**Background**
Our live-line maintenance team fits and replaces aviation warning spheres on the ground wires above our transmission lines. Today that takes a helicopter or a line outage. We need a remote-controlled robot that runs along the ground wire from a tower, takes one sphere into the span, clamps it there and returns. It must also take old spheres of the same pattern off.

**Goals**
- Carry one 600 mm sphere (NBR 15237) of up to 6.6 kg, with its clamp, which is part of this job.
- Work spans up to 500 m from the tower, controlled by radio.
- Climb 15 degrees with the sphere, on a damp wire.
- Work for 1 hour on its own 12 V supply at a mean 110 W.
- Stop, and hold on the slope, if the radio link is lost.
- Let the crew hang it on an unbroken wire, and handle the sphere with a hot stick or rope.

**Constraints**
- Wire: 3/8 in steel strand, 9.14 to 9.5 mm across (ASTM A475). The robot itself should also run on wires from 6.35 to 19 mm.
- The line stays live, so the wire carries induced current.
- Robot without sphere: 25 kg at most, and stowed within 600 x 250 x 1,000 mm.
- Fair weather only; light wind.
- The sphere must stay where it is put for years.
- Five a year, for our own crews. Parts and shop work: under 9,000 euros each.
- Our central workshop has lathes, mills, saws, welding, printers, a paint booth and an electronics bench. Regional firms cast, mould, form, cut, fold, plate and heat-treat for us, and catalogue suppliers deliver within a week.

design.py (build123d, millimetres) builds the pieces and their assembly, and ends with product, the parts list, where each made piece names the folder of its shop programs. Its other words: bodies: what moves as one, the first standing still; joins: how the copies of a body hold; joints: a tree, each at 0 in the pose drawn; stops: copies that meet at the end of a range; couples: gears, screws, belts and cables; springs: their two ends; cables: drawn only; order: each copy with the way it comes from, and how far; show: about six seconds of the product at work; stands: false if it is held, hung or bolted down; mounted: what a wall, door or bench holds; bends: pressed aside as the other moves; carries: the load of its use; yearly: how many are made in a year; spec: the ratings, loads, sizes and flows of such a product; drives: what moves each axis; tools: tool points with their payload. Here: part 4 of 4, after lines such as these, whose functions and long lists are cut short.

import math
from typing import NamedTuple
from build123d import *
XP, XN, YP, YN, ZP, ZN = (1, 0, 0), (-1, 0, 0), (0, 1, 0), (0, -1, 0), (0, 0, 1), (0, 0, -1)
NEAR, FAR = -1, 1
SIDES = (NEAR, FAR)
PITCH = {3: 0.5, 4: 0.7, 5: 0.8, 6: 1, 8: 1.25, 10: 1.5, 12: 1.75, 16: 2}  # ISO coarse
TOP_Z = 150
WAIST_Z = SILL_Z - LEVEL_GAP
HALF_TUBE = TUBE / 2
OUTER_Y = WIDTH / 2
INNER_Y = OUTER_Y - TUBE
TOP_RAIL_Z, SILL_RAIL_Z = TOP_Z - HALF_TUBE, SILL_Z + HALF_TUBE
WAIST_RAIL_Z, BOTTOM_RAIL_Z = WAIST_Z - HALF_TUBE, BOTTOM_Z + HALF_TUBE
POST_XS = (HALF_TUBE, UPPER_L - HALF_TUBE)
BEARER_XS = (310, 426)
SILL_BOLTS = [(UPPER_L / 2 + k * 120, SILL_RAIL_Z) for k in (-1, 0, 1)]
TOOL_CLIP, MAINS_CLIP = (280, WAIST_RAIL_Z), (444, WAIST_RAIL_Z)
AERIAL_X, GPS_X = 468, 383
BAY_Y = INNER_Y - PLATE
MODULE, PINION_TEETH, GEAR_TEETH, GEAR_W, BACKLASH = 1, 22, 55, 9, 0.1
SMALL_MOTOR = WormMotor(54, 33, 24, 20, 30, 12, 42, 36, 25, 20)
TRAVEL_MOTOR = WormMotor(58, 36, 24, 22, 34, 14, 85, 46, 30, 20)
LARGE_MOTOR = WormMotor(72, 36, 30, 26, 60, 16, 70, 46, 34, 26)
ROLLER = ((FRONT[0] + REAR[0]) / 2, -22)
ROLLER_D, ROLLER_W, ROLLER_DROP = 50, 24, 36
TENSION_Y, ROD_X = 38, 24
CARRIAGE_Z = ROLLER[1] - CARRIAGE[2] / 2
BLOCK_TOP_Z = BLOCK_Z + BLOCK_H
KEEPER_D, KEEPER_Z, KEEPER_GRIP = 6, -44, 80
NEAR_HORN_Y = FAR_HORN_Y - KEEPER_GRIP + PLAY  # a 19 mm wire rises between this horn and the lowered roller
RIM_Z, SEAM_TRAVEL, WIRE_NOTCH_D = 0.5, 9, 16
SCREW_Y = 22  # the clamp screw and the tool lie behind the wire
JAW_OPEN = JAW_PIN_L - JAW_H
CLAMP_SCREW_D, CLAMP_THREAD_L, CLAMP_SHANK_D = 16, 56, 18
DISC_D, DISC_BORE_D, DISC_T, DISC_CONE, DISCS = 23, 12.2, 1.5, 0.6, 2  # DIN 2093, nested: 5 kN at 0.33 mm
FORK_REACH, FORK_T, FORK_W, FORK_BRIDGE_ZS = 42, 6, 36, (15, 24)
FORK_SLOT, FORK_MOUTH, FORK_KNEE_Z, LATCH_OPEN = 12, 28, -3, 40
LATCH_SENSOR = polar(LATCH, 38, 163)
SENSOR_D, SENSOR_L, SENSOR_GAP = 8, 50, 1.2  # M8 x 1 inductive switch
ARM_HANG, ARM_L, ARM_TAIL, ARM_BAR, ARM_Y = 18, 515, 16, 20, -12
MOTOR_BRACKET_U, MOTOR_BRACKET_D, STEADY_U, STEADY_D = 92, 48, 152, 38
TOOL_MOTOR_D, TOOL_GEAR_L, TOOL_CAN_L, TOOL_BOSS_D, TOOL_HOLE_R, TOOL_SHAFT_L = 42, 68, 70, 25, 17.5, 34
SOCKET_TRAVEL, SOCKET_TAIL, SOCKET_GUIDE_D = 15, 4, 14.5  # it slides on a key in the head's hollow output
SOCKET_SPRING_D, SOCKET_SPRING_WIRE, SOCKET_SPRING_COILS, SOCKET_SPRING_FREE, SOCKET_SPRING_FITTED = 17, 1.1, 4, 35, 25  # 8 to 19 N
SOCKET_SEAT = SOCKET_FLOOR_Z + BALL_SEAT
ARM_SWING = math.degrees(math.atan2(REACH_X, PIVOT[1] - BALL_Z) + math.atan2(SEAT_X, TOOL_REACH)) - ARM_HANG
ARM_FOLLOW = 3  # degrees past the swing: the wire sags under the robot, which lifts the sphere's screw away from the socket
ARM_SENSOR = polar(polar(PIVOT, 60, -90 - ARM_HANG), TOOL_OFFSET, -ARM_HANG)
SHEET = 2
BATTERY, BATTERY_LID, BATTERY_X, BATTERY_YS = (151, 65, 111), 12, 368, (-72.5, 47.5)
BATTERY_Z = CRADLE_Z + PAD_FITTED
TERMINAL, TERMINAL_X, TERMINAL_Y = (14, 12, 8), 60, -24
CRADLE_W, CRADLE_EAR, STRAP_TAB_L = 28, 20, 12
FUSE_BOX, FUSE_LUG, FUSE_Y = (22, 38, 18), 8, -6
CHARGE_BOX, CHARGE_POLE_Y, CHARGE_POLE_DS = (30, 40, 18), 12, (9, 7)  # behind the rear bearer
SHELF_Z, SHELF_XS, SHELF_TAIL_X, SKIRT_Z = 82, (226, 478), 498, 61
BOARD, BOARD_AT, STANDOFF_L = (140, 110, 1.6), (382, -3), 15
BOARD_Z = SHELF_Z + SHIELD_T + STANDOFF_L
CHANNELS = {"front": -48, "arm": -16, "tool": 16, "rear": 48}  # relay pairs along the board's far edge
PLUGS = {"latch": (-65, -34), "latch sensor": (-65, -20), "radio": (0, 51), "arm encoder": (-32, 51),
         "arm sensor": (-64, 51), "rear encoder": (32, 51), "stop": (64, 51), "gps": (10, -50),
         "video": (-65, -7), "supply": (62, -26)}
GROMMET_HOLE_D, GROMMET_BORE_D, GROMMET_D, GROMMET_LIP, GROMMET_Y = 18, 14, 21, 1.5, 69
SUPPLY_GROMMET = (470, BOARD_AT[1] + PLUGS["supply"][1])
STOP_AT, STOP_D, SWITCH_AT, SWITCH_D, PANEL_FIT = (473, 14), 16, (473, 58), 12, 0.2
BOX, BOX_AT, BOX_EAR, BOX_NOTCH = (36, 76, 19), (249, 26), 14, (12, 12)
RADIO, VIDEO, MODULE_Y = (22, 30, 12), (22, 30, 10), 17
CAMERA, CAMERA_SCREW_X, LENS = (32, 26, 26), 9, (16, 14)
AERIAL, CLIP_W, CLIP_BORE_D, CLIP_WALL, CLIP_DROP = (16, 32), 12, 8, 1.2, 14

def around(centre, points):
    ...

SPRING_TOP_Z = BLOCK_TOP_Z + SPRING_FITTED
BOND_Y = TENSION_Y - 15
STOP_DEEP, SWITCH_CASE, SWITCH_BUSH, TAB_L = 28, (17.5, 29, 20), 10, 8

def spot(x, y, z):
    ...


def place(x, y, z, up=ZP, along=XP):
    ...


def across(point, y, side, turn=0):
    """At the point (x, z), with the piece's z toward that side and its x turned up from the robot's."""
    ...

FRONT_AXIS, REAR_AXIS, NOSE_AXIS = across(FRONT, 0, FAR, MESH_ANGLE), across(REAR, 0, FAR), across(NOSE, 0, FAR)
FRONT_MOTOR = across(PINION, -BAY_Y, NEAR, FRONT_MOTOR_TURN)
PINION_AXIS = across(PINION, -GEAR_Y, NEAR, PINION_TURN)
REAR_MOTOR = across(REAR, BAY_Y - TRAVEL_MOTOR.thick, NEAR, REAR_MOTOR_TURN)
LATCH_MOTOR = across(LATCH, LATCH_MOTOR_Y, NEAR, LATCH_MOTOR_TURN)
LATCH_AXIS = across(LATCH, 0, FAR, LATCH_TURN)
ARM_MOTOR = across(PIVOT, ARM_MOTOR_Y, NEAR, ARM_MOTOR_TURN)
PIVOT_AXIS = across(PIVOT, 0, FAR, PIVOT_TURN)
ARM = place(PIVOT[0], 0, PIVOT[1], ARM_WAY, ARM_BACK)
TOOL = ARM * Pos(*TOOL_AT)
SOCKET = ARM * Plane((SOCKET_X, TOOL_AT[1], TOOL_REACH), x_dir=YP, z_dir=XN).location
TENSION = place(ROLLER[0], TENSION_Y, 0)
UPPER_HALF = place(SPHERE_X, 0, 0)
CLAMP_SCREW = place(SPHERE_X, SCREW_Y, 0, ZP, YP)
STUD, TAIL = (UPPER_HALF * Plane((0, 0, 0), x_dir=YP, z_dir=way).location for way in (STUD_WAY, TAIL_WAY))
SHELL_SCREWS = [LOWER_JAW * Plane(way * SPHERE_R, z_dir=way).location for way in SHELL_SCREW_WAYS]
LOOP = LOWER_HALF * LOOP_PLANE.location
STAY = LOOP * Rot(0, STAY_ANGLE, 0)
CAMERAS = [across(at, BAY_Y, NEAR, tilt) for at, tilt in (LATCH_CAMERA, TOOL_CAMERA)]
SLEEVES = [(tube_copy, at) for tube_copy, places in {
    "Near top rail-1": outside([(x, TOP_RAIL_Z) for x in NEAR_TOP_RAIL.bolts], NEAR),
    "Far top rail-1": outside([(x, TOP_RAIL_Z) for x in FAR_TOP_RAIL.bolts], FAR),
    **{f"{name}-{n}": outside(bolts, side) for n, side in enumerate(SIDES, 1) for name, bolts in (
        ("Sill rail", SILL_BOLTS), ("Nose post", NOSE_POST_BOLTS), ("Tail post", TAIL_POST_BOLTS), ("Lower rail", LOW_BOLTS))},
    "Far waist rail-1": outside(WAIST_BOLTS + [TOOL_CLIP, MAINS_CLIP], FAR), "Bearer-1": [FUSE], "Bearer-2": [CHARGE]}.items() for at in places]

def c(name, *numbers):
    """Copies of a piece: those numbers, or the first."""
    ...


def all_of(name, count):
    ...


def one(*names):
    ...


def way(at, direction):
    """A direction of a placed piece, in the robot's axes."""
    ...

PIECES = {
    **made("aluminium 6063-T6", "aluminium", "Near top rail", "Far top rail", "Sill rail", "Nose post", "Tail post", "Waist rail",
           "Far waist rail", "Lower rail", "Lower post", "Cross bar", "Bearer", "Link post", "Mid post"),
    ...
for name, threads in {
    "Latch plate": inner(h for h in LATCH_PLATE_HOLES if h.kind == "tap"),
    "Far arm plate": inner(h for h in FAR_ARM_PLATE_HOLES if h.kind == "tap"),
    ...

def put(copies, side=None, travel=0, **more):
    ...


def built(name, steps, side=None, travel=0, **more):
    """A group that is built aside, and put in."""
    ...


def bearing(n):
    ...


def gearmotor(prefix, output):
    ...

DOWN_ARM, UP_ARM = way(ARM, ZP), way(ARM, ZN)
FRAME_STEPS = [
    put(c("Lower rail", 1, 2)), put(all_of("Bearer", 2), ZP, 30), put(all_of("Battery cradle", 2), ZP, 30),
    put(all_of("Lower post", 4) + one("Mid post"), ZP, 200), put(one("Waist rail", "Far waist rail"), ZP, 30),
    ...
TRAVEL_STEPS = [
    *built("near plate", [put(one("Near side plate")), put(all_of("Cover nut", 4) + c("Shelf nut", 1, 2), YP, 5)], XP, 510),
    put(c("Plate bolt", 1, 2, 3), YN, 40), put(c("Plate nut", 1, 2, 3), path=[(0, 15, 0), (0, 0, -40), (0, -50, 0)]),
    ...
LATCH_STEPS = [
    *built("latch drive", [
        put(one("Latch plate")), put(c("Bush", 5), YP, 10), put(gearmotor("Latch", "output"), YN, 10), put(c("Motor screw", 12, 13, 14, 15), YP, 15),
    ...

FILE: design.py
FORK_STEPS = [
    put(one("Latch fork"), path=[(30, 0, 0), (0, 0, 90)], turn={"at": tuple(LATCH_AXIS.position), "axis": YP, "angle": LATCH_OPEN}),
    *built("latch shaft", [put(one("Latch shaft")), put(c("Key", 3), way(LATCH_AXIS, XP), 10), put(one("Knob"), YN, 20),
                           put(c("Spring pin", 1), way(LATCH_AXIS, XP), 30)], YN, 140),
    put(c("Spring pin", 2), way(LATCH_AXIS, XP), 30),
]
ARM_STEPS = [
    *built("arm", [
        put(one("Pivot shaft")), put(one("Short key") + c("Key", 4), DOWN_ARM, 10), put(one("Arm bar"), YN, 90), put(c("Circlip", 7), YN, 70),
        put(c("Circlip", 6), YN, 10), put(one("Motor bracket"), DOWN_ARM, 430), put(c("Bracket screw", 1), YN, 25),
        put(gearmotor("Tool", "shaft"), UP_ARM, 160), put(all_of("Tool motor screw", 4), DOWN_ARM, 420), put(one("Torque limiter"), DOWN_ARM, 410),
        *built("drive shaft", [put(one("Drive shaft")), *built("steady", [put(one("Shaft steady")), put(bearing(5), DOWN_ARM, 12)], UP_ARM, 35),
                               put(c("Key", 5) + c("Short key", 2), way(ARM, XP), 30)], DOWN_ARM, 390), put(c("Bracket screw", 2), YN, 25),
        put(one("Head clamp"), DOWN_ARM, 115), put(c("Bracket screw", 3), YN, 25),
        *built("head", [
            put(one("Head housing", "Head input", "Head output")),
            *built("socket", [put(one("Socket")), put(one("Socket spring"), way(SOCKET, ZN), 70), put(c("Key", 6), way(SOCKET, XP), 10)], way(SOCKET, ZP), 45),
            put(c("Circlip", 10), way(SOCKET, ZN), 10)], DOWN_ARM, 120),
        put(all_of("Head screw", 2), YN, 30), put(gearmotor("Arm", "output"), YP, 45),
        *built("far arm plate", [put(one("Far arm plate")), put(c("Bush", 7), YN, 10)], YP, 10), put(c("Motor screw", 8, 9, 10, 11), YP, 15),
        *built("near arm plate", [put(one("Near arm plate")), put(c("Bush", 6), YP, 10)], YN, 10)], ZN, 200),
    put(c("Plate bolt", 4, 5), YN, 40), put(c("Plate nut", 4, 5), path=[(0, 15, 0), (0, 0, -30)]), put(c("Plate bolt", 11, 12, 13, 14), YP, 40),
    put(c("Plate nut", 11, 12), path=[(0, -15, 0), (0, 0, -30)]), put(c("Plate nut", 13, 14), path=[(0, -15, 0), (0, 0, 30), (0, -190, 0)]),
    put(c("Proximity switch", 2), YP, 65), put(c("Sensor nut", 2), YP, 25),
    put(c("Camera", 2), path=[(0, -10, 0), (-80, 0, 0)]), put(c("Camera screw", 3, 4), YP, 35),
]
ELECTRIC_STEPS = [
    *built("shelf", [
        put(one("Shelf")), put(all_of("Grommet", 5), ZP, 10), put(one("Shield plate", "Shield box"), ZP, 25), put(all_of("Standoff", 4) + all_of("Board rest", 3), ZP, 25),
        put(all_of("Standoff screw", 7), ZN, 30), put(one("Radio receiver", "Video sender"), ZP, 25), put(one("Shield lid"), ZP, 30),
        put(all_of("Lid screw", 2), ZP, 25), put(all_of("Lid nut", 2), ZN, 25)], path=[(0, 0, 22), (-20, 0, 0), (0, -200, 0)]),
    put(c("Shelf screw", 1, 2), YN, 30), put(c("Shelf screw", 3, 4), YP, 30), put(one("Video aerial"), path=[(0, 0, 5), (-40, 0, 0), (0, 0, 60)]),
    put(one("Tension screw"), ZP, 220), put(one("Tension clip"), path=[(0, 25, 0), (0, 0, -70), (0, 60, 0)]),
    put(one("Relay board"), ZP, 60), put(all_of("Board screw", 4), ZP, 60),
    put(one("Stop button body", "Stop button head"), ZP, 100), put(one("Stop button nut"), path=[(0, 0, -145), (0, -180, 0)]),
    put(one("Main switch"), path=[(0, 0, -144), (0, -200, 0)]), put(one("Main switch nut"), ZP, 70),
    put(one("Satellite receiver"), ZP, 10), put(one("Cable tie"), in_place="tied"), put(one("Aerial"), ZP, 25), put(one("Aerial bolt"), YP, 40),
    put(c("P-clip", 1), YP, 20), put(c("Clip bolt", 1), YN, 40), put(c("Clip nut", 1), YP, 15),
    put(c("P-clip", 2, 3, 4), YN, 20), put(c("Clip bolt", 2, 3, 4), YP, 40), put(c("Clip nut", 2, 3, 4), YN, 15),
    put(c("P-clip", 5, 6), path=[(0, -15, 0), (0, 0, -30), (0, -190, 0)]), put(c("Clip bolt", 5, 6), YP, 40), put(c("Clip nut", 5, 6), path=[(0, -15, 0), (0, 0, -30), (0, -190, 0)]),
    put(one("Fuse holder"), XN, 20), put(c("Fuse bolt", 1), XN, 50), put(c("Fuse nut", 1), XP, 15),
    put(one("Charging socket"), XP, 20), put(c("Fuse bolt", 2), XP, 60), put(c("Fuse nut", 2), XN, 15),
    *[step for n, side in ((1, YN), (2, YP)) for step in (
        put(c("Battery pad", 4 * n - 3, 4 * n - 2, 2 * n + 7, 2 * n + 8), path=[(0, 0, 5), tuple(Vector(side) * 100)]),
        put(c("Battery case", n) + c("Battery lid", n), side, 100),
        *built(f"strap {n}", [put(c("Battery strap", n)), put(c("Battery pad", 4 * n - 1, 4 * n), ZN, 15)], path=[(0, 0, STRAP_TAB_L + 1), tuple(Vector(side) * 100)]))],
    put(all_of("Strap screw", 4), ZP, 15), put(all_of("Strap nut", 4), ZN, 15), put(all_of("Terminal boot", 4), ZP, 12),
]
SPHERE_STEPS = [
    put(one("Lower jaw")), put(c("Column", 2), ZN, 30), put(one("Jaw pad"), ZP, 10), put(one("Clamp screw"), ZN, 100),
    *built("upper jaw", [put(one("Upper jaw")), put(c("Column", 1), ZP, 30)], ZP, 50), put(all_of("Jaw pin", 2), ZN, 65),
    *[put(c("Disc spring", n), ZP, 20) for n in range(1, DISCS + 1)], put(one("Screw collar"), ZP, 20), put(one("Collar pin"), YP, 40),
    *built("brace", [put(one("Brace")), put(all_of("Wire shoe", 2), YP, 10), put(all_of("Shoe screw", 4), YN, 20)], YN, 30), put(all_of("Brace screw", 2), YN, 20),
    put(c("Shell foot", 1), ZP, 10), put(c("Foot screw", 1), ZP, 40), put(c("Shell foot", 2), ZN, 70), put(c("Foot screw", 2), ZN, 40),
    *built("upper shell", [put(one("Upper shell")), put(c("Backing disc", 1), way(STUD, ZN), 20), put(c("Backing disc", 4), way(TAIL, ZN), 20)], ZP, 310),
    put(one("Catch stud"), way(STUD, ZP), 10), put(one("Stud screw"), way(STUD, ZN), 30),
    put(one("Brace washer"), way(TAIL, ZP), 10), put(one("Brace bolt"), way(TAIL, ZP), 30), put(one("Brace nut"), way(TAIL, ZN), 15), put(c("Rim ring", 1), ZN, 370),
    *built("lower shell", [
        put(one("Lower shell")), put(c("Rim ring", 2), ZP, 20),
        *built("loop", [put(one("Loop")), put(one("Loop clip"), way(LOOP, XN), 205), put(c("Loop screw", 2), way(LOOP, ZP), 10),
                        put(c("Loop screw", 3), way(LOOP, ZN), 10), put(one("Loop stay"), way(LOOP, XN), 40),
                        put(one("Loop post"), way(LOOP, XN), 40)], way(LOOP, ZP), 30),
        *[put(copy, way(at, ZN), 25) for n, at in ((1, LOOP), (2, STAY)) for copy in (c("Backing disc", n + 1), c("Backing screw", n))],
        put(c("Loop screw", 1), way(LOOP, ZP), 10), put(c("Loop screw", 4), way(STAY, YP), 10)], ZN, 350),
    *[put(c(name, n), way(at, ZP), 20) for n, at in enumerate(SHELL_SCREWS, 1) for name in ("Shell washer", "Shell screw")],
]
ROBOT_STEPS = FRAME_STEPS + TRAVEL_STEPS + LATCH_STEPS + ARM_STEPS + ELECTRIC_STEPS
LAST_STEPS = [*FORK_STEPS, put(all_of("Keeper pin", 2), YN, 95)]
ORDER = [
    *ROBOT_STEPS,
    put(one("Ground wire"), XN, 1500),  # on the line it comes in between the levels, and up over the lowered roller
    *built("sphere", SPHERE_STEPS, XN, 1000),  # on the line it is hung on from the side, through its open seam
    *LAST_STEPS,  # the fork is fitted in the shop, and stands open when the sphere comes
]


def copies_in(steps):
    return [copy for step in steps for copy in (copies_in(step["steps"]) if "group" in step else step["put"]) if copy[0] != "@"]


# ---------------------------------------------------------------- what moves
MOVING = {
    "front wheel": one("Front shaft", "Gear", "Gear key", "Gear spacer", "Wheel hub", "Wheel tread", "Key") + c("Circlip", 1, 2) + c("Bearing inner ring", 1, 2),
    "front pinion": one("Front motor shaft", "Pinion", "Pinion screw"),
    "rear wheel": (one("Rear shaft", "Oldham coupling", "Rear motor shaft") + c("Wheel hub", 2) + c("Wheel tread", 2) + c("Key", 2) + c("Circlip", 3, 4)
                   + c("Bearing inner ring", 3, 4) + all_of("Coupling screw", 2)),
    "nose roller": one("Nose roller"),
    "tension screw": one("Tension screw", "Tension clip"),
    "carriage": one("Carriage", "Bonding screw", "Roller pin") + all_of("Guide rod", 2) + c("Circlip", 8, 9),
    "pressure roller": one("Pressure roller"),
    "latch": one("Latch motor output", "Latch shaft", "Latch fork", "Knob") + c("Key", 3) + all_of("Spring pin", 2),
    "arm": (one("Arm motor output", "Pivot shaft", "Arm bar", "Short key", "Motor bracket", "Shaft steady", "Head clamp", "Tool gearbox", "Tool motor", "Head housing")
            + c("Key", 4) + c("Circlip", 6, 7) + c("Bearing outer ring", 5) + all_of("Bracket screw", 3) + all_of("Tool motor screw", 4) + all_of("Head screw", 2)),
    "tool shaft": one("Tool motor shaft", "Torque limiter", "Drive shaft", "Head input") + c("Key", 5) + c("Short key", 2) + c("Bearing inner ring", 5),
    "socket": one("Head output", "Socket spring"),
    "socket slide": one("Socket") + c("Key", 6) + c("Circlip", 10),
    "sphere": (one("Upper shell", "Rim ring", "Shell foot", "Foot screw", "Column", "Upper jaw", "Catch stud", "Stud screw", "Brace", "Brace bolt", "Brace washer",
                   "Brace nut") + c("Backing disc", 1, 4) + all_of("Jaw pin", 2) + all_of("Brace screw", 2) + all_of("Wire shoe", 2) + all_of("Shoe screw", 4)),
    "clamp screw": one("Clamp screw", "Screw collar", "Collar pin") + all_of("Disc spring", DISCS),
    "lower half": (one("Lower shell", "Lower jaw", "Jaw pad", "Loop post", "Loop stay", "Loop", "Loop clip") + c("Rim ring", 2) + c("Shell foot", 2) + c("Foot screw", 2)
                   + c("Column", 2) + all_of("Shell screw", 3) + all_of("Shell washer", 3) + c("Backing disc", 2, 3) + all_of("Backing screw", 2) + all_of("Loop screw", 4)),
}
TROLLEY = [copy for copy in copies_in(ROBOT_STEPS + LAST_STEPS) if not any(copy in body for body in MOVING.values())]
RUN, LEAVE = (-300, 400), 400
ROLLER_TURNS, SEAM_RANGE = 360 * ROLLER_DROP / PITCH[10], (SEAM_TRAVEL - JAW_OPEN, SEAM_TRAVEL)
CLAMP_RANGE = tuple(360 * travel / PITCH[CLAMP_SCREW_D] for travel in SEAM_RANGE)


def joint(name, kind, on, at, axis, moves=None, **more):
    return {"name": name, "type": kind, "on": on, "moves": moves or name, "at": tuple(at.position), "axis": axis, **more}


JOINTS = [
    joint("travel", "slide", "line", place(ROLLER[0], 0, 0), XP, "trolley", range=RUN),
    joint("front wheel", "hinge", "trolley", FRONT_AXIS, YP),
    joint("front pinion", "hinge", "trolley", PINION_AXIS, YP),
    joint("rear wheel", "hinge", "trolley", REAR_AXIS, YP),
    joint("nose roller", "hinge", "trolley", NOSE_AXIS, YP),
    joint("tension screw", "hinge", "trolley", TENSION, ZP, range=(0, ROLLER_TURNS)),
    joint("carriage", "slide", "trolley", TENSION, ZP, range=(-ROLLER_DROP, 0)),
    joint("pressure roller", "hinge", "carriage", across(ROLLER, 0, FAR), YP),
    joint("latch", "hinge", "trolley", LATCH_AXIS, YP, range=(0, LATCH_OPEN)),
    joint("arm", "hinge", "trolley", PIVOT_AXIS, YP, range=(-ARM_HANG, ARM_SWING + ARM_FOLLOW)),
    joint("socket", "hinge", "arm", SOCKET, way(SOCKET, ZP)),
    joint("socket slide", "slide", "socket", SOCKET, way(SOCKET, ZP), range=(-SOCKET_TRAVEL, 0)),
    joint("tool shaft", "hinge", "arm", TOOL * Pos(0, 0, STEADY_U), DOWN_ARM),
    joint("leave", "slide", "trolley", UPPER_HALF, XN, "sphere", range=(0, LEAVE), after={"latch": LATCH_OPEN}, comes_out=True),
    joint("clamp screw", "hinge", "sphere", CLAMP_SCREW, ZN, range=CLAMP_RANGE),
    joint("lower half", "slide", "sphere", CLAMP_SCREW, ZP, range=SEAM_RANGE),
]
COUPLES = [
    *[{"follows": name, "drive": "travel", "between": [rim, "Ground wire-1"], "friction": True}
      for name, rim in (("front wheel", "Wheel tread-1"), ("rear wheel", "Wheel tread-2"), ("pressure roller", "Pressure roller-1"))],
    {"follows": "front pinion", "drive": "front wheel", "ratio": -GEAR_TEETH / PINION_TEETH, "between": one("Pinion", "Gear")},
    {"follows": "carriage", "drive": "tension screw", "ratio": -PITCH[10] / 360, "between": one("Carriage", "Tension screw")},
    {"follows": "tool shaft", "drive": "socket", "ratio": 2, "between": one("Head input", "Head output"), "unit": True},
    {"follows": "lower half", "drive": "clamp screw", "ratio": PITCH[CLAMP_SCREW_D] / 360, "between": one("Lower jaw", "Clamp screw")},
]


def joined(how, *pairs):
    """Each pair is a copy and the copies that are joined to it."""
    return [[other, copy, how] for copy, others in pairs for other in others]


# Screws, set screws and studs without a lock nut are set in medium thread locker.
JOINS = [
    *joined("weld",
            ("Near top rail-1", c("Nose post", 1) + c("Tail post", 1) + c("Cross bar", 1, 2)),
            ("Far top rail-1", c("Nose post", 2) + c("Tail post", 2) + c("Cross bar", 1, 2)),
            ("Cross bar-2", one("Lifting eye")),
            ("Sill rail-1", c("Nose post", 1) + c("Tail post", 1)),
            ("Sill rail-2", c("Nose post", 2) + c("Tail post", 2) + all_of("Link post", 3)),
            ("Waist rail-1", c("Lower post", 1, 2) + c("Cross bar", 3, 4)),
            ("Far waist rail-1", c("Lower post", 3, 4) + c("Cross bar", 3, 4) + all_of("Link post", 3) + one("Mid post")),
            ("Lower rail-1", c("Lower post", 1, 2) + all_of("Bearer", 2)),
            ("Lower rail-2", c("Lower post", 3, 4) + all_of("Bearer", 2) + one("Mid post")),
            ("Battery cradle-1", all_of("Bearer", 2)), ("Battery cradle-2", all_of("Bearer", 2)),
            *[(tube_copy, c("Bolt sleeve", n)) for n, (tube_copy, at) in enumerate(SLEEVES, 1)]),
    *joined("press",
            ("Guide block-1", all_of("Bush", 4)), ("Latch plate-1", c("Bush", 5)), ("Far side plate-1", c("Shelf nut", 3, 4)),
            ("Near side plate-1", all_of("Cover nut", 4) + c("Shelf nut", 1, 2)),
            ("Near arm plate-1", c("Bush", 6)), ("Far arm plate-1", c("Bush", 7)), ("Carriage-1", all_of("Guide rod", 2)),
            ("Wheel hub-1", c("Wheel tread", 1)), ("Wheel hub-2", c("Wheel tread", 2)),
            ("Oval housing-1", c("Bearing outer ring", 1)), ("Oval housing-2", c("Bearing outer ring", 2)),
            ("Rear housing-1", c("Bearing outer ring", 4)), ("Shaft steady-1", c("Bearing outer ring", 5)),
            ("Battery case-1", c("Terminal boot", 1, 2)), ("Battery case-2", c("Terminal boot", 3, 4)),
            # inner rings sit lightly on j6 seats, and spring pins and dowels are larger than their holes; all are drawn at size
            ("Front shaft-1", c("Bearing inner ring", 1, 2)), ("Rear shaft-1", c("Bearing inner ring", 3, 4)),
            ("Drive shaft-1", c("Bearing inner ring", 5)),
            ("Near side plate-1", all_of("Cover dowel", 2)), ("Oval housing-1", all_of("Housing dowel", 2)),
            ("Spring pin-1", one("Latch shaft", "Knob")), ("Spring pin-2", one("Latch shaft", "Latch fork")),
            ("Collar pin-1", one("Clamp screw", "Screw collar"))),
    *joined("snap",
            ("Front shaft-1", c("Circlip", 1, 2)), ("Rear shaft-1", c("Circlip", 3, 4)), ("Nose axle-1", c("Circlip", 5)),
            ("Pivot shaft-1", c("Circlip", 6, 7)), ("Guide rod-1", c("Circlip", 8)), ("Guide rod-2", c("Circlip", 9)),
            ("Socket-1", c("Circlip", 10)), ("Tension screw-1", one("Tension clip")), ("Shelf-1", all_of("Grommet", 5)),
            ("Wire guide-1", c("Keeper pin", 1)), ("Wire guide-2", c("Keeper pin", 2))),  # their balls lock until the button is pressed
    *joined("glue",  # elastic polyurethane on the feet and the jaw's pad, methacrylate on the rings, tape under the modules and battery pads
            *[(shell, c("Shell foot", n) + c("Rim ring", n)) for n, shell in enumerate(one("Upper shell", "Lower shell"), 1)],
            ("Lower jaw-1", one("Jaw pad")), ("Shield box-1", one("Radio receiver", "Video sender")),
            ("Battery cradle-1", c("Battery pad", 1, 2, 9, 10)), ("Battery strap-1", c("Battery pad", 3, 4)),
            ("Battery cradle-2", c("Battery pad", 5, 6, 11, 12)), ("Battery strap-2", c("Battery pad", 7, 8))),
    *joined("tie", ("Cable tie-1", one("Satellite receiver", "Near top rail"))),
]


# ---------------------------------------------------------------- cables
MAIN_D, MOTOR_D, SIGNAL_D, WIDEST_BEND = 4, 2.8, 3, 30  # 4 and 1.5 mm2
POLE, SUPPLY_POLE = 2.54, 3.175  # half the pitch of a terminal
CLAMP_Z, PLUG_Z, LOFT_Z = BOARD_Z + 6, BOARD_Z + 9, TOP_RAIL_Z - CLIP_DROP  # screw terminals, plugs, and the run above the board
CLIP_Y = INNER_Y - CLIP_BORE_D / 2 - CLIP_WALL
POST_Z = BATTERY_Z + BATTERY[2] + TERMINAL[2] / 2
POSTS_X = (BATTERY_X - TERMINAL_X, BATTERY_X + TERMINAL_X)
POSTS_Y = (BATTERY_YS[0] - TERMINAL_Y, BATTERY_YS[1] + TERMINAL_Y)
FUSE_X, FUSE_TOP_Z = BEARER_XS[0] - HALF_TUBE - FUSE_BOX[0] / 2, BOTTOM_RAIL_Z + FUSE_BOX[2] / 2
TAB_Z, MODULE_Z, UNDER_Z = SHELF_Z - SHEET - SWITCH_CASE[2] - TAB_L, SHELF_Z + 9, SHELF_Z - 20


def cable(d, colour, corners, first="trolley", last="trolley"):
    """A lead along straight runs, with the widest bends that they leave room for; its ends may lie on other bodies."""
    points = [Vector(spot(*corner)) for corner in corners]
    runs = [b - a for a, b in zip(points, points[1:])]
    room = [run.length / (1 if run in (runs[0], runs[-1]) else 2) - 0.5 for run in runs]
    stations = [(first, points[0], runs[0])]
    for k, corner in enumerate(points[1:-1]):
        back = min(room[k], room[k + 1], WIDEST_BEND)
        stations += [("trolley", corner + run.normalized() * side * back, run) for side, run in ((-1, runs[k]), (1, runs[k + 1]))]
    stations.append((last, points[-1], runs[-1]))
    if last != "trolley":
        stations[-2] = (last, *stations[-2][1:])
    return {"d": d, "finish": f"{colour} rubber", "through": [[body, tuple(at), tuple(run.normalized())] for body, at, run in stations]}


def twin(corners, last="trolley"):
    """A motor's red and black lead side by side; they leave the terminal a pitch apart in x."""
    points, side, sides = [Vector(corner) for corner in corners], Vector(XP), []
    ways = [(b - a).normalized() for a, b in zip(points, points[1:])]
    for before, after in zip(ways[:1] + ways, ways + ways[-1:]):
        middle = (before + after).normalized()
        side = side - before * side.dot(middle) / before.dot(middle)
        sides.append(side)
        side = side - after * side.dot(after)
    apart = [POLE, POLE, *[MOTOR_D / 2 + 0.2] * len(points)]
    return [cable(MOTOR_D, colour, [tuple(p + s * sign * gap) for p, s, gap in zip(points, sides, apart)], last=last)
            for sign, colour in ((-1, "red"), (1, "black"))]


def on(at, *point):
    """A point of a placed piece, from the wire's centre."""
    return tuple((at * Pos(*point)).position - Vector(spot(0, 0, 0)))


def plug(name):
    x, y = around(BOARD_AT, [PLUGS[name]])[0]
    return [(x, y, PLUG_Z), (x, y, LOFT_Z)]


def from_terminal(channel):
    x = BOARD_AT[0] + CHANNELS[channel]
    return [(x, BOARD_AT[1] + BOARD[1] / 2 - 2, CLAMP_Z), (x, GROMMET_Y, CLAMP_Z), (x, GROMMET_Y, UNDER_Z)]


def down(channel, side, higher=0):
    """Through that channel's grommet, beside the motor's leads."""
    x, y = BOARD_AT[0] + CHANNELS[channel], GROMMET_Y + side * 4
    return [(x, y, LOFT_Z), (x, y, UNDER_Z + higher)]


def into(at, motor, face, shift=0, run=28):
    """The last run into a worm motor's brush box: from its "front", "back" or "top"."""
    x, y, z = motor.worm_l + motor.brush_l / 2, motor.offset, -motor.thick + motor.can_t / 2 + 0.5
    if face == "top":
        return [on(at, x, y + motor.can_w / 2 + 2 + out, z + shift) for out in (run, 0)]
    return [on(at, x, y + shift, z + (1 if face == "front" else -1) * (motor.can_t / 2 + 0.5 + out)) for out in (22, 0)]


def along_clips(side, shift, *xs):
    return [(x, side * CLIP_Y + shift, LOFT_Z) for x in xs]


def in_tool_clip(across_y, up):
    return [(TOOL_CLIP[0] + run, CLIP_Y + across_y, TOOL_CLIP[1] - CLIP_DROP + up) for run in (45, -38)]


def in_mains_clip(side, low):
    return [(MAINS_CLIP[0] + CLIP_DROP + side * MAIN_D / 2, CLIP_Y, z) for z in (low, WAIST_Z, WAIST_Z + 30)]


def into_box(side, end, shift, out):
    """The last run through a notch of the shield box to a module."""
    return [(BOX_AT[0] + end * (RADIO[0] / 2 + run), BOX_AT[1] + side * MODULE_Y + shift, MODULE_Z) for run in (out, 0)]


def from_post(end, battery, out, shift=0):
    """Out of a terminal's boot, into the gap between the batteries."""
    return [(POSTS_X[end] + shift, POSTS_Y[battery] - SIDES[battery] * (TERMINAL[1] / 2 + run), POST_Z) for run in (0, out)]


def from_fuse(lane, z):
    return [(FUSE_X, FUSE_Y + lane * 11, high) for high in (FUSE_TOP_Z, z)]


def from_charger(side, x, z):
    return [(BEARER_XS[1] + HALF_TUBE + x, FUSE_Y + side * CHARGE_POLE_Y, high) for high in (BOTTOM_RAIL_Z + CHARGE_BOX[2] / 2, z)]


def to_supply(side, z):
    y = SUPPLY_GROMMET[1] + side * SUPPLY_POLE
    return [(SUPPLY_GROMMET[0], y, z), (SUPPLY_GROMMET[0], y, CLAMP_Z), (BOARD_AT[0] + BOARD[0] / 2 - 1, y, CLAMP_Z)]


TOOL_MOTOR_END = MOTOR_BRACKET_U - TOOL_GEAR_L - TOOL_CAN_L
BOND_X, BOND_Z = ROLLER[0] - ROD_X, CARRIAGE_Z - 2.2

# Rails. 12 V: two 10 Ah batteries in parallel, each behind its own 20 A fuse; then the charging socket and the 30 A main switch (4 mm2).
# Coil rail: 12 V behind a 3 A fuse and the stop button, 0.9 A. 5 V: a regulator on the relay board, 0.3 A.
# Motor rail: 12 V behind a 40 A contactor, whose coil hangs on the coil rail.
# Front and rear motor (12 A peak, 15 A fuse), tool (6.3 A, 10 A fuse) and arm (3.8 A, 5 A fuse): two 20 A changeover relays each, which short and
#   so brake the motor through its fuse when they drop; red and black 1.5 mm2 through the shelf's grommets.
# Two power stages set speed and limit current, one for front and arm, one for rear and tool: so each travel motor has its own, and the arm
#   feeds while the tool turns. Each has a MOSFET, a 16 A freewheel diode and an amplified shunt: 0.1 V an ampere, 0.05 A a count.
#   The tool's current tells an idle socket (0.6 A) from a tight clamp (5.8 A as the limiter slips).
# Latch motor: L293D on the coil rail, two cores along the near top rail.
# The stop button (two cores) cuts the coil rail: the latch stops, and contactor and relays drop, so a welded relay can't keep a motor running.
# Rear and arm Hall encoders: 5 V, four cores each. Latch and arm proximity switches: 12 V, three cores each. All go to the controller's inputs.
# Radio (yellow lead) and satellite receiver: 5 V and serial lines. Video sender: 12 V and a line that picks the camera; it feeds both. No brakes, no fans.
CABLES = [
    cable(MAIN_D, "black", [*from_post(0, 0, 24), *from_post(1, 1, 24, -2.2)[::-1]]),
    cable(MAIN_D, "red", [*from_post(1, 0, 20), (POSTS_X[1], -22, -205), *from_fuse(-1, -205)[::-1]]),
    cable(MAIN_D, "red", [*from_post(0, 1, 17), (POSTS_X[0], 1, -185), *from_fuse(1, -220)[::-1]]),
    cable(MAIN_D, "red", [*from_fuse(0, -235), *from_charger(NEAR, 8, -235)[::-1]]),
    cable(MAIN_D, "black", [*from_post(1, 1, 17, 2.2), (POSTS_X[1] + 2.2, 1, -185), *from_charger(FAR, 8, -220)[::-1]]),
    cable(MAIN_D, "red", [*from_charger(NEAR, 24, -200), *in_mains_clip(1, -200),
                          (SWITCH_AT[0], SWITCH_AT[1] + 9.5, -25), (SWITCH_AT[0], SWITCH_AT[1] + 9.5, TAB_Z)]),
    cable(MAIN_D, "red", [(SWITCH_AT[0], SWITCH_AT[1] - 9.5, TAB_Z), (SWITCH_AT[0], SWITCH_AT[1] - 9.5, 27), *to_supply(FAR, 27)]),
    cable(MAIN_D, "black", [*from_charger(FAR, 20, -225), *in_mains_clip(-1, -225), (461, 40, -25), (463, 36, 19), *to_supply(NEAR, 19)]),
    *twin([*from_terminal("front"), (215, GROMMET_Y, UNDER_Z - 5), *into(FRONT_MOTOR, TRAVEL_MOTOR, "back")]),
    *twin([*from_terminal("rear"), (463, GROMMET_Y - 3, 25), *into(REAR_MOTOR, TRAVEL_MOTOR, "top", run=18)]),

    *twin([*from_terminal("arm"), (358, 62, -10), (358, 68, -130), *into(ARM_MOTOR, LARGE_MOTOR, "top", -5)]),
    *twin([*from_terminal("tool"), (348, 54, UNDER_Z), (348, 50, -90), *in_tool_clip(-1.6, 0), (200, SCREW_Y, -60),
           on(TOOL, 15, 0, TOOL_MOTOR_END - 45), on(TOOL, 15, 0, TOOL_MOTOR_END)], last="arm"),
    cable(SIGNAL_D, "black", [*plug("latch"), *along_clips(NEAR, -2, 280, 150), *into(LATCH_MOTOR, SMALL_MOTOR, "front")]),
    cable(SIGNAL_D, "black", [*plug("latch sensor"), *along_clips(NEAR, 2, 268, 185), (150, -78, LATCH_SENSOR[1]), (110, -84, LATCH_SENSOR[1]),
                              (LATCH_SENSOR[0], -85, LATCH_SENSOR[1]), (LATCH_SENSOR[0], -FORK_W / 2 - SENSOR_GAP - SENSOR_L, LATCH_SENSOR[1])]),
    cable(SIGNAL_D, "black", [*plug("rear encoder"), *down("rear", NEAR), (438, 36, 40), *into(REAR_MOTOR, TRAVEL_MOTOR, "front")]),
    cable(SIGNAL_D, "black", [*plug("arm encoder"), *down("arm", NEAR), (358, 56, -10), (358, 58, -105), *into(ARM_MOTOR, LARGE_MOTOR, "top", 8)]),
    cable(SIGNAL_D, "black", [*plug("arm sensor"), *down("front", NEAR), (338, 74, -95), *in_tool_clip(2, 0)[:1], (225, CLIP_Y + 2, WAIST_RAIL_Z - CLIP_DROP),
                              (185, OUTER_Y, -135), (ARM_SENSOR[0], OUTER_Y, ARM_SENSOR[1]), (ARM_SENSOR[0], SCREW_Y + TOOL_MOTOR_D / 2 + SENSOR_GAP + SENSOR_L, ARM_SENSOR[1])]),
    cable(SIGNAL_D, "red", [*plug("stop"), *down("rear", FAR, 6), (452, 64, UNDER_Z + 6), (452, STOP_AT[1], 36), (*STOP_AT, 36), (*STOP_AT, SHELF_Z - STOP_DEEP)]),
    cable(SIGNAL_D + 0.5, "yellow", [*plug("radio"), (335, 62, LOFT_Z + 7), *along_clips(FAR, -1.8, 305, 185), *into_box(FAR, -1, -3, 53)]),
    cable(2.5, "black", [(AERIAL_X, CLIP_Y - 3, TOP_RAIL_Z - AERIAL[0] / 2), (AERIAL_X, CLIP_Y - 3, LOFT_Z - 8), *along_clips(FAR, 2, 310, 192), *into_box(FAR, -1, 3, 46)]),
    cable(SIGNAL_D, "red", [*plug("video"), (292, 0, LOFT_Z), *into_box(NEAR, 1, 0, 32)]),
    cable(SIGNAL_D, "black", [*[on(CAMERAS[0], CAMERA[0] / 2 + run, 0, 2) for run in (0, 12)], *along_clips(FAR, 0, 150), *into_box(NEAR, -1, 2.5, 45)]),
    cable(SIGNAL_D, "black", [*[on(CAMERAS[1], -6, CAMERA[1] / 2 + run, 19) for run in (0, 22)], (36, 62, -60), (112, 70, -10), (112, 70, 100),
                              *into_box(NEAR, -1, -2.5, 60)]),
    cable(SIGNAL_D, "black", [plug("gps")[0], (*plug("gps")[0][:2], TOP_Z + 15), (GPS_X + 6, -INNER_Y, TOP_Z + 15)]),
    # the braid that bonds the pressure roller to the frame
    cable(SIGNAL_D, "green", [(SILL_BOLTS[1][0], BAY_Y - 9, SILL_RAIL_Z - 2.5), (SILL_BOLTS[1][0], BAY_Y - 9, -85), (BOND_X, BOND_Y, -85), (BOND_X, BOND_Y, BOND_Z)],
          last="carriage"),
    # the keeper pins' lanyards, under the nearest sill bolts
    *[cable(1.5, "grey", [(x, NEAR_HORN_Y - 9, KEEPER_Z - 6), (x, NEAR_HORN_Y - 9, -68), (bolt, 9 - BAY_Y, -68), (bolt, 9 - BAY_Y, SILL_RAIL_Z - 2.5)])
      for x, (bolt, z) in zip(POST_XS, SILL_BOLTS[::2])],
]

product = {
    "name": "Ground-wire robot for warning spheres",
    "yearly": 5,
    "pieces": PIECES,
    "bodies": {"line": one("Ground wire"), "trolley": TROLLEY, **MOVING},
    "joins": JOINS,
    "joints": JOINTS,
    "couples": COUPLES,
    "stops": [{"joint": "carriage", "at": 0, "between": one("Pressure roller", "Ground wire")},
              {"joint": "carriage", "at": -ROLLER_DROP, "between": ["Circlip-8", "Bush-1"]},
              {"joint": "socket slide", "at": 0, "between": ["Circlip-10", "Head output-1"]},
              {"joint": "socket slide", "at": -SOCKET_TRAVEL, "between": one("Socket", "Head output")},
              {"joint": "lower half", "at": SEAM_RANGE[1], "between": one("Lower jaw", "Upper jaw")},
              {"joint": "lower half", "at": SEAM_RANGE[0], "between": one("Lower jaw", "Jaw pin")}],
    "springs": [{"copy": "Tension spring-1", "from": ["trolley", spot(ROLLER[0], TENSION_Y, BLOCK_TOP_Z)],
                 "to": ["tension screw", spot(ROLLER[0], TENSION_Y, SPRING_TOP_Z)]},
                {"copy": "Socket spring-1", "from": ["socket", tuple(SOCKET.position)],
                 "to": ["socket slide", tuple((SOCKET * Pos(0, 0, SOCKET_SPRING_FITTED)).position)]}],
    "bends": [one("Jaw pad", "Ground wire")],
    "drives": [{"joint": "front wheel", "by": one("Front gearbox", "Front motor shaft"), "rated": 2.2, "peak": 4.4, "speed": 1032},
               {"joint": "rear wheel", "by": one("Rear gearbox", "Rear motor shaft"), "rated": 1.6, "peak": 3.2, "speed": 1032},
               {"joint": "latch", "by": one("Latch gearbox", "Latch motor output"), "rated": 0.8, "peak": 1.2, "speed": 18},
               {"joint": "arm", "by": one("Arm gearbox", "Arm motor output"), "rated": 10, "peak": 15, "speed": 36},
               {"joint": "socket", "by": one("Tool gearbox", "Tool motor shaft"), "rated": 21, "peak": 21, "speed": 90}],
    "tools": [{"on": "Wire guide-1", "at": spot(0, 0, 0), "payload_kg": 6.6},  # the sphere rides on the wire, pushed by the buffers
              {"on": "Socket-1", "at": tuple((SOCKET * Pos(0, 0, SOCKET_SEAT)).position), "payload_kg": 1}],  # the 10 N that press it onto the screw
    "cables": CABLES,
    "order": ORDER,
    "show": [{"move": {"travel": RUN[0]}, "seconds": 1.5},
             {"move": {"arm": ARM_SWING}, "seconds": 1.2},
             {"move": {"socket": -CLAMP_RANGE[1], "clamp screw": CLAMP_RANGE[1]}, "seconds": 2, "steady": True},
             {"move": {"arm": 0}, "seconds": 0.8},
             {"move": {"latch": LATCH_OPEN}, "seconds": 0.6},
             {"move": {"travel": RUN[0] + LEAVE, "leave": LEAVE}, "seconds": 1.5}],
    "carries": [{"on": one("Catch stud"), "newtons": 200, "way": XN}],
    "stands": False,
    "mounted": one("Ground wire"),
    "spec": {"grams": 27200, "volts": 12, "watts": 110, "run_hours": 1},
}
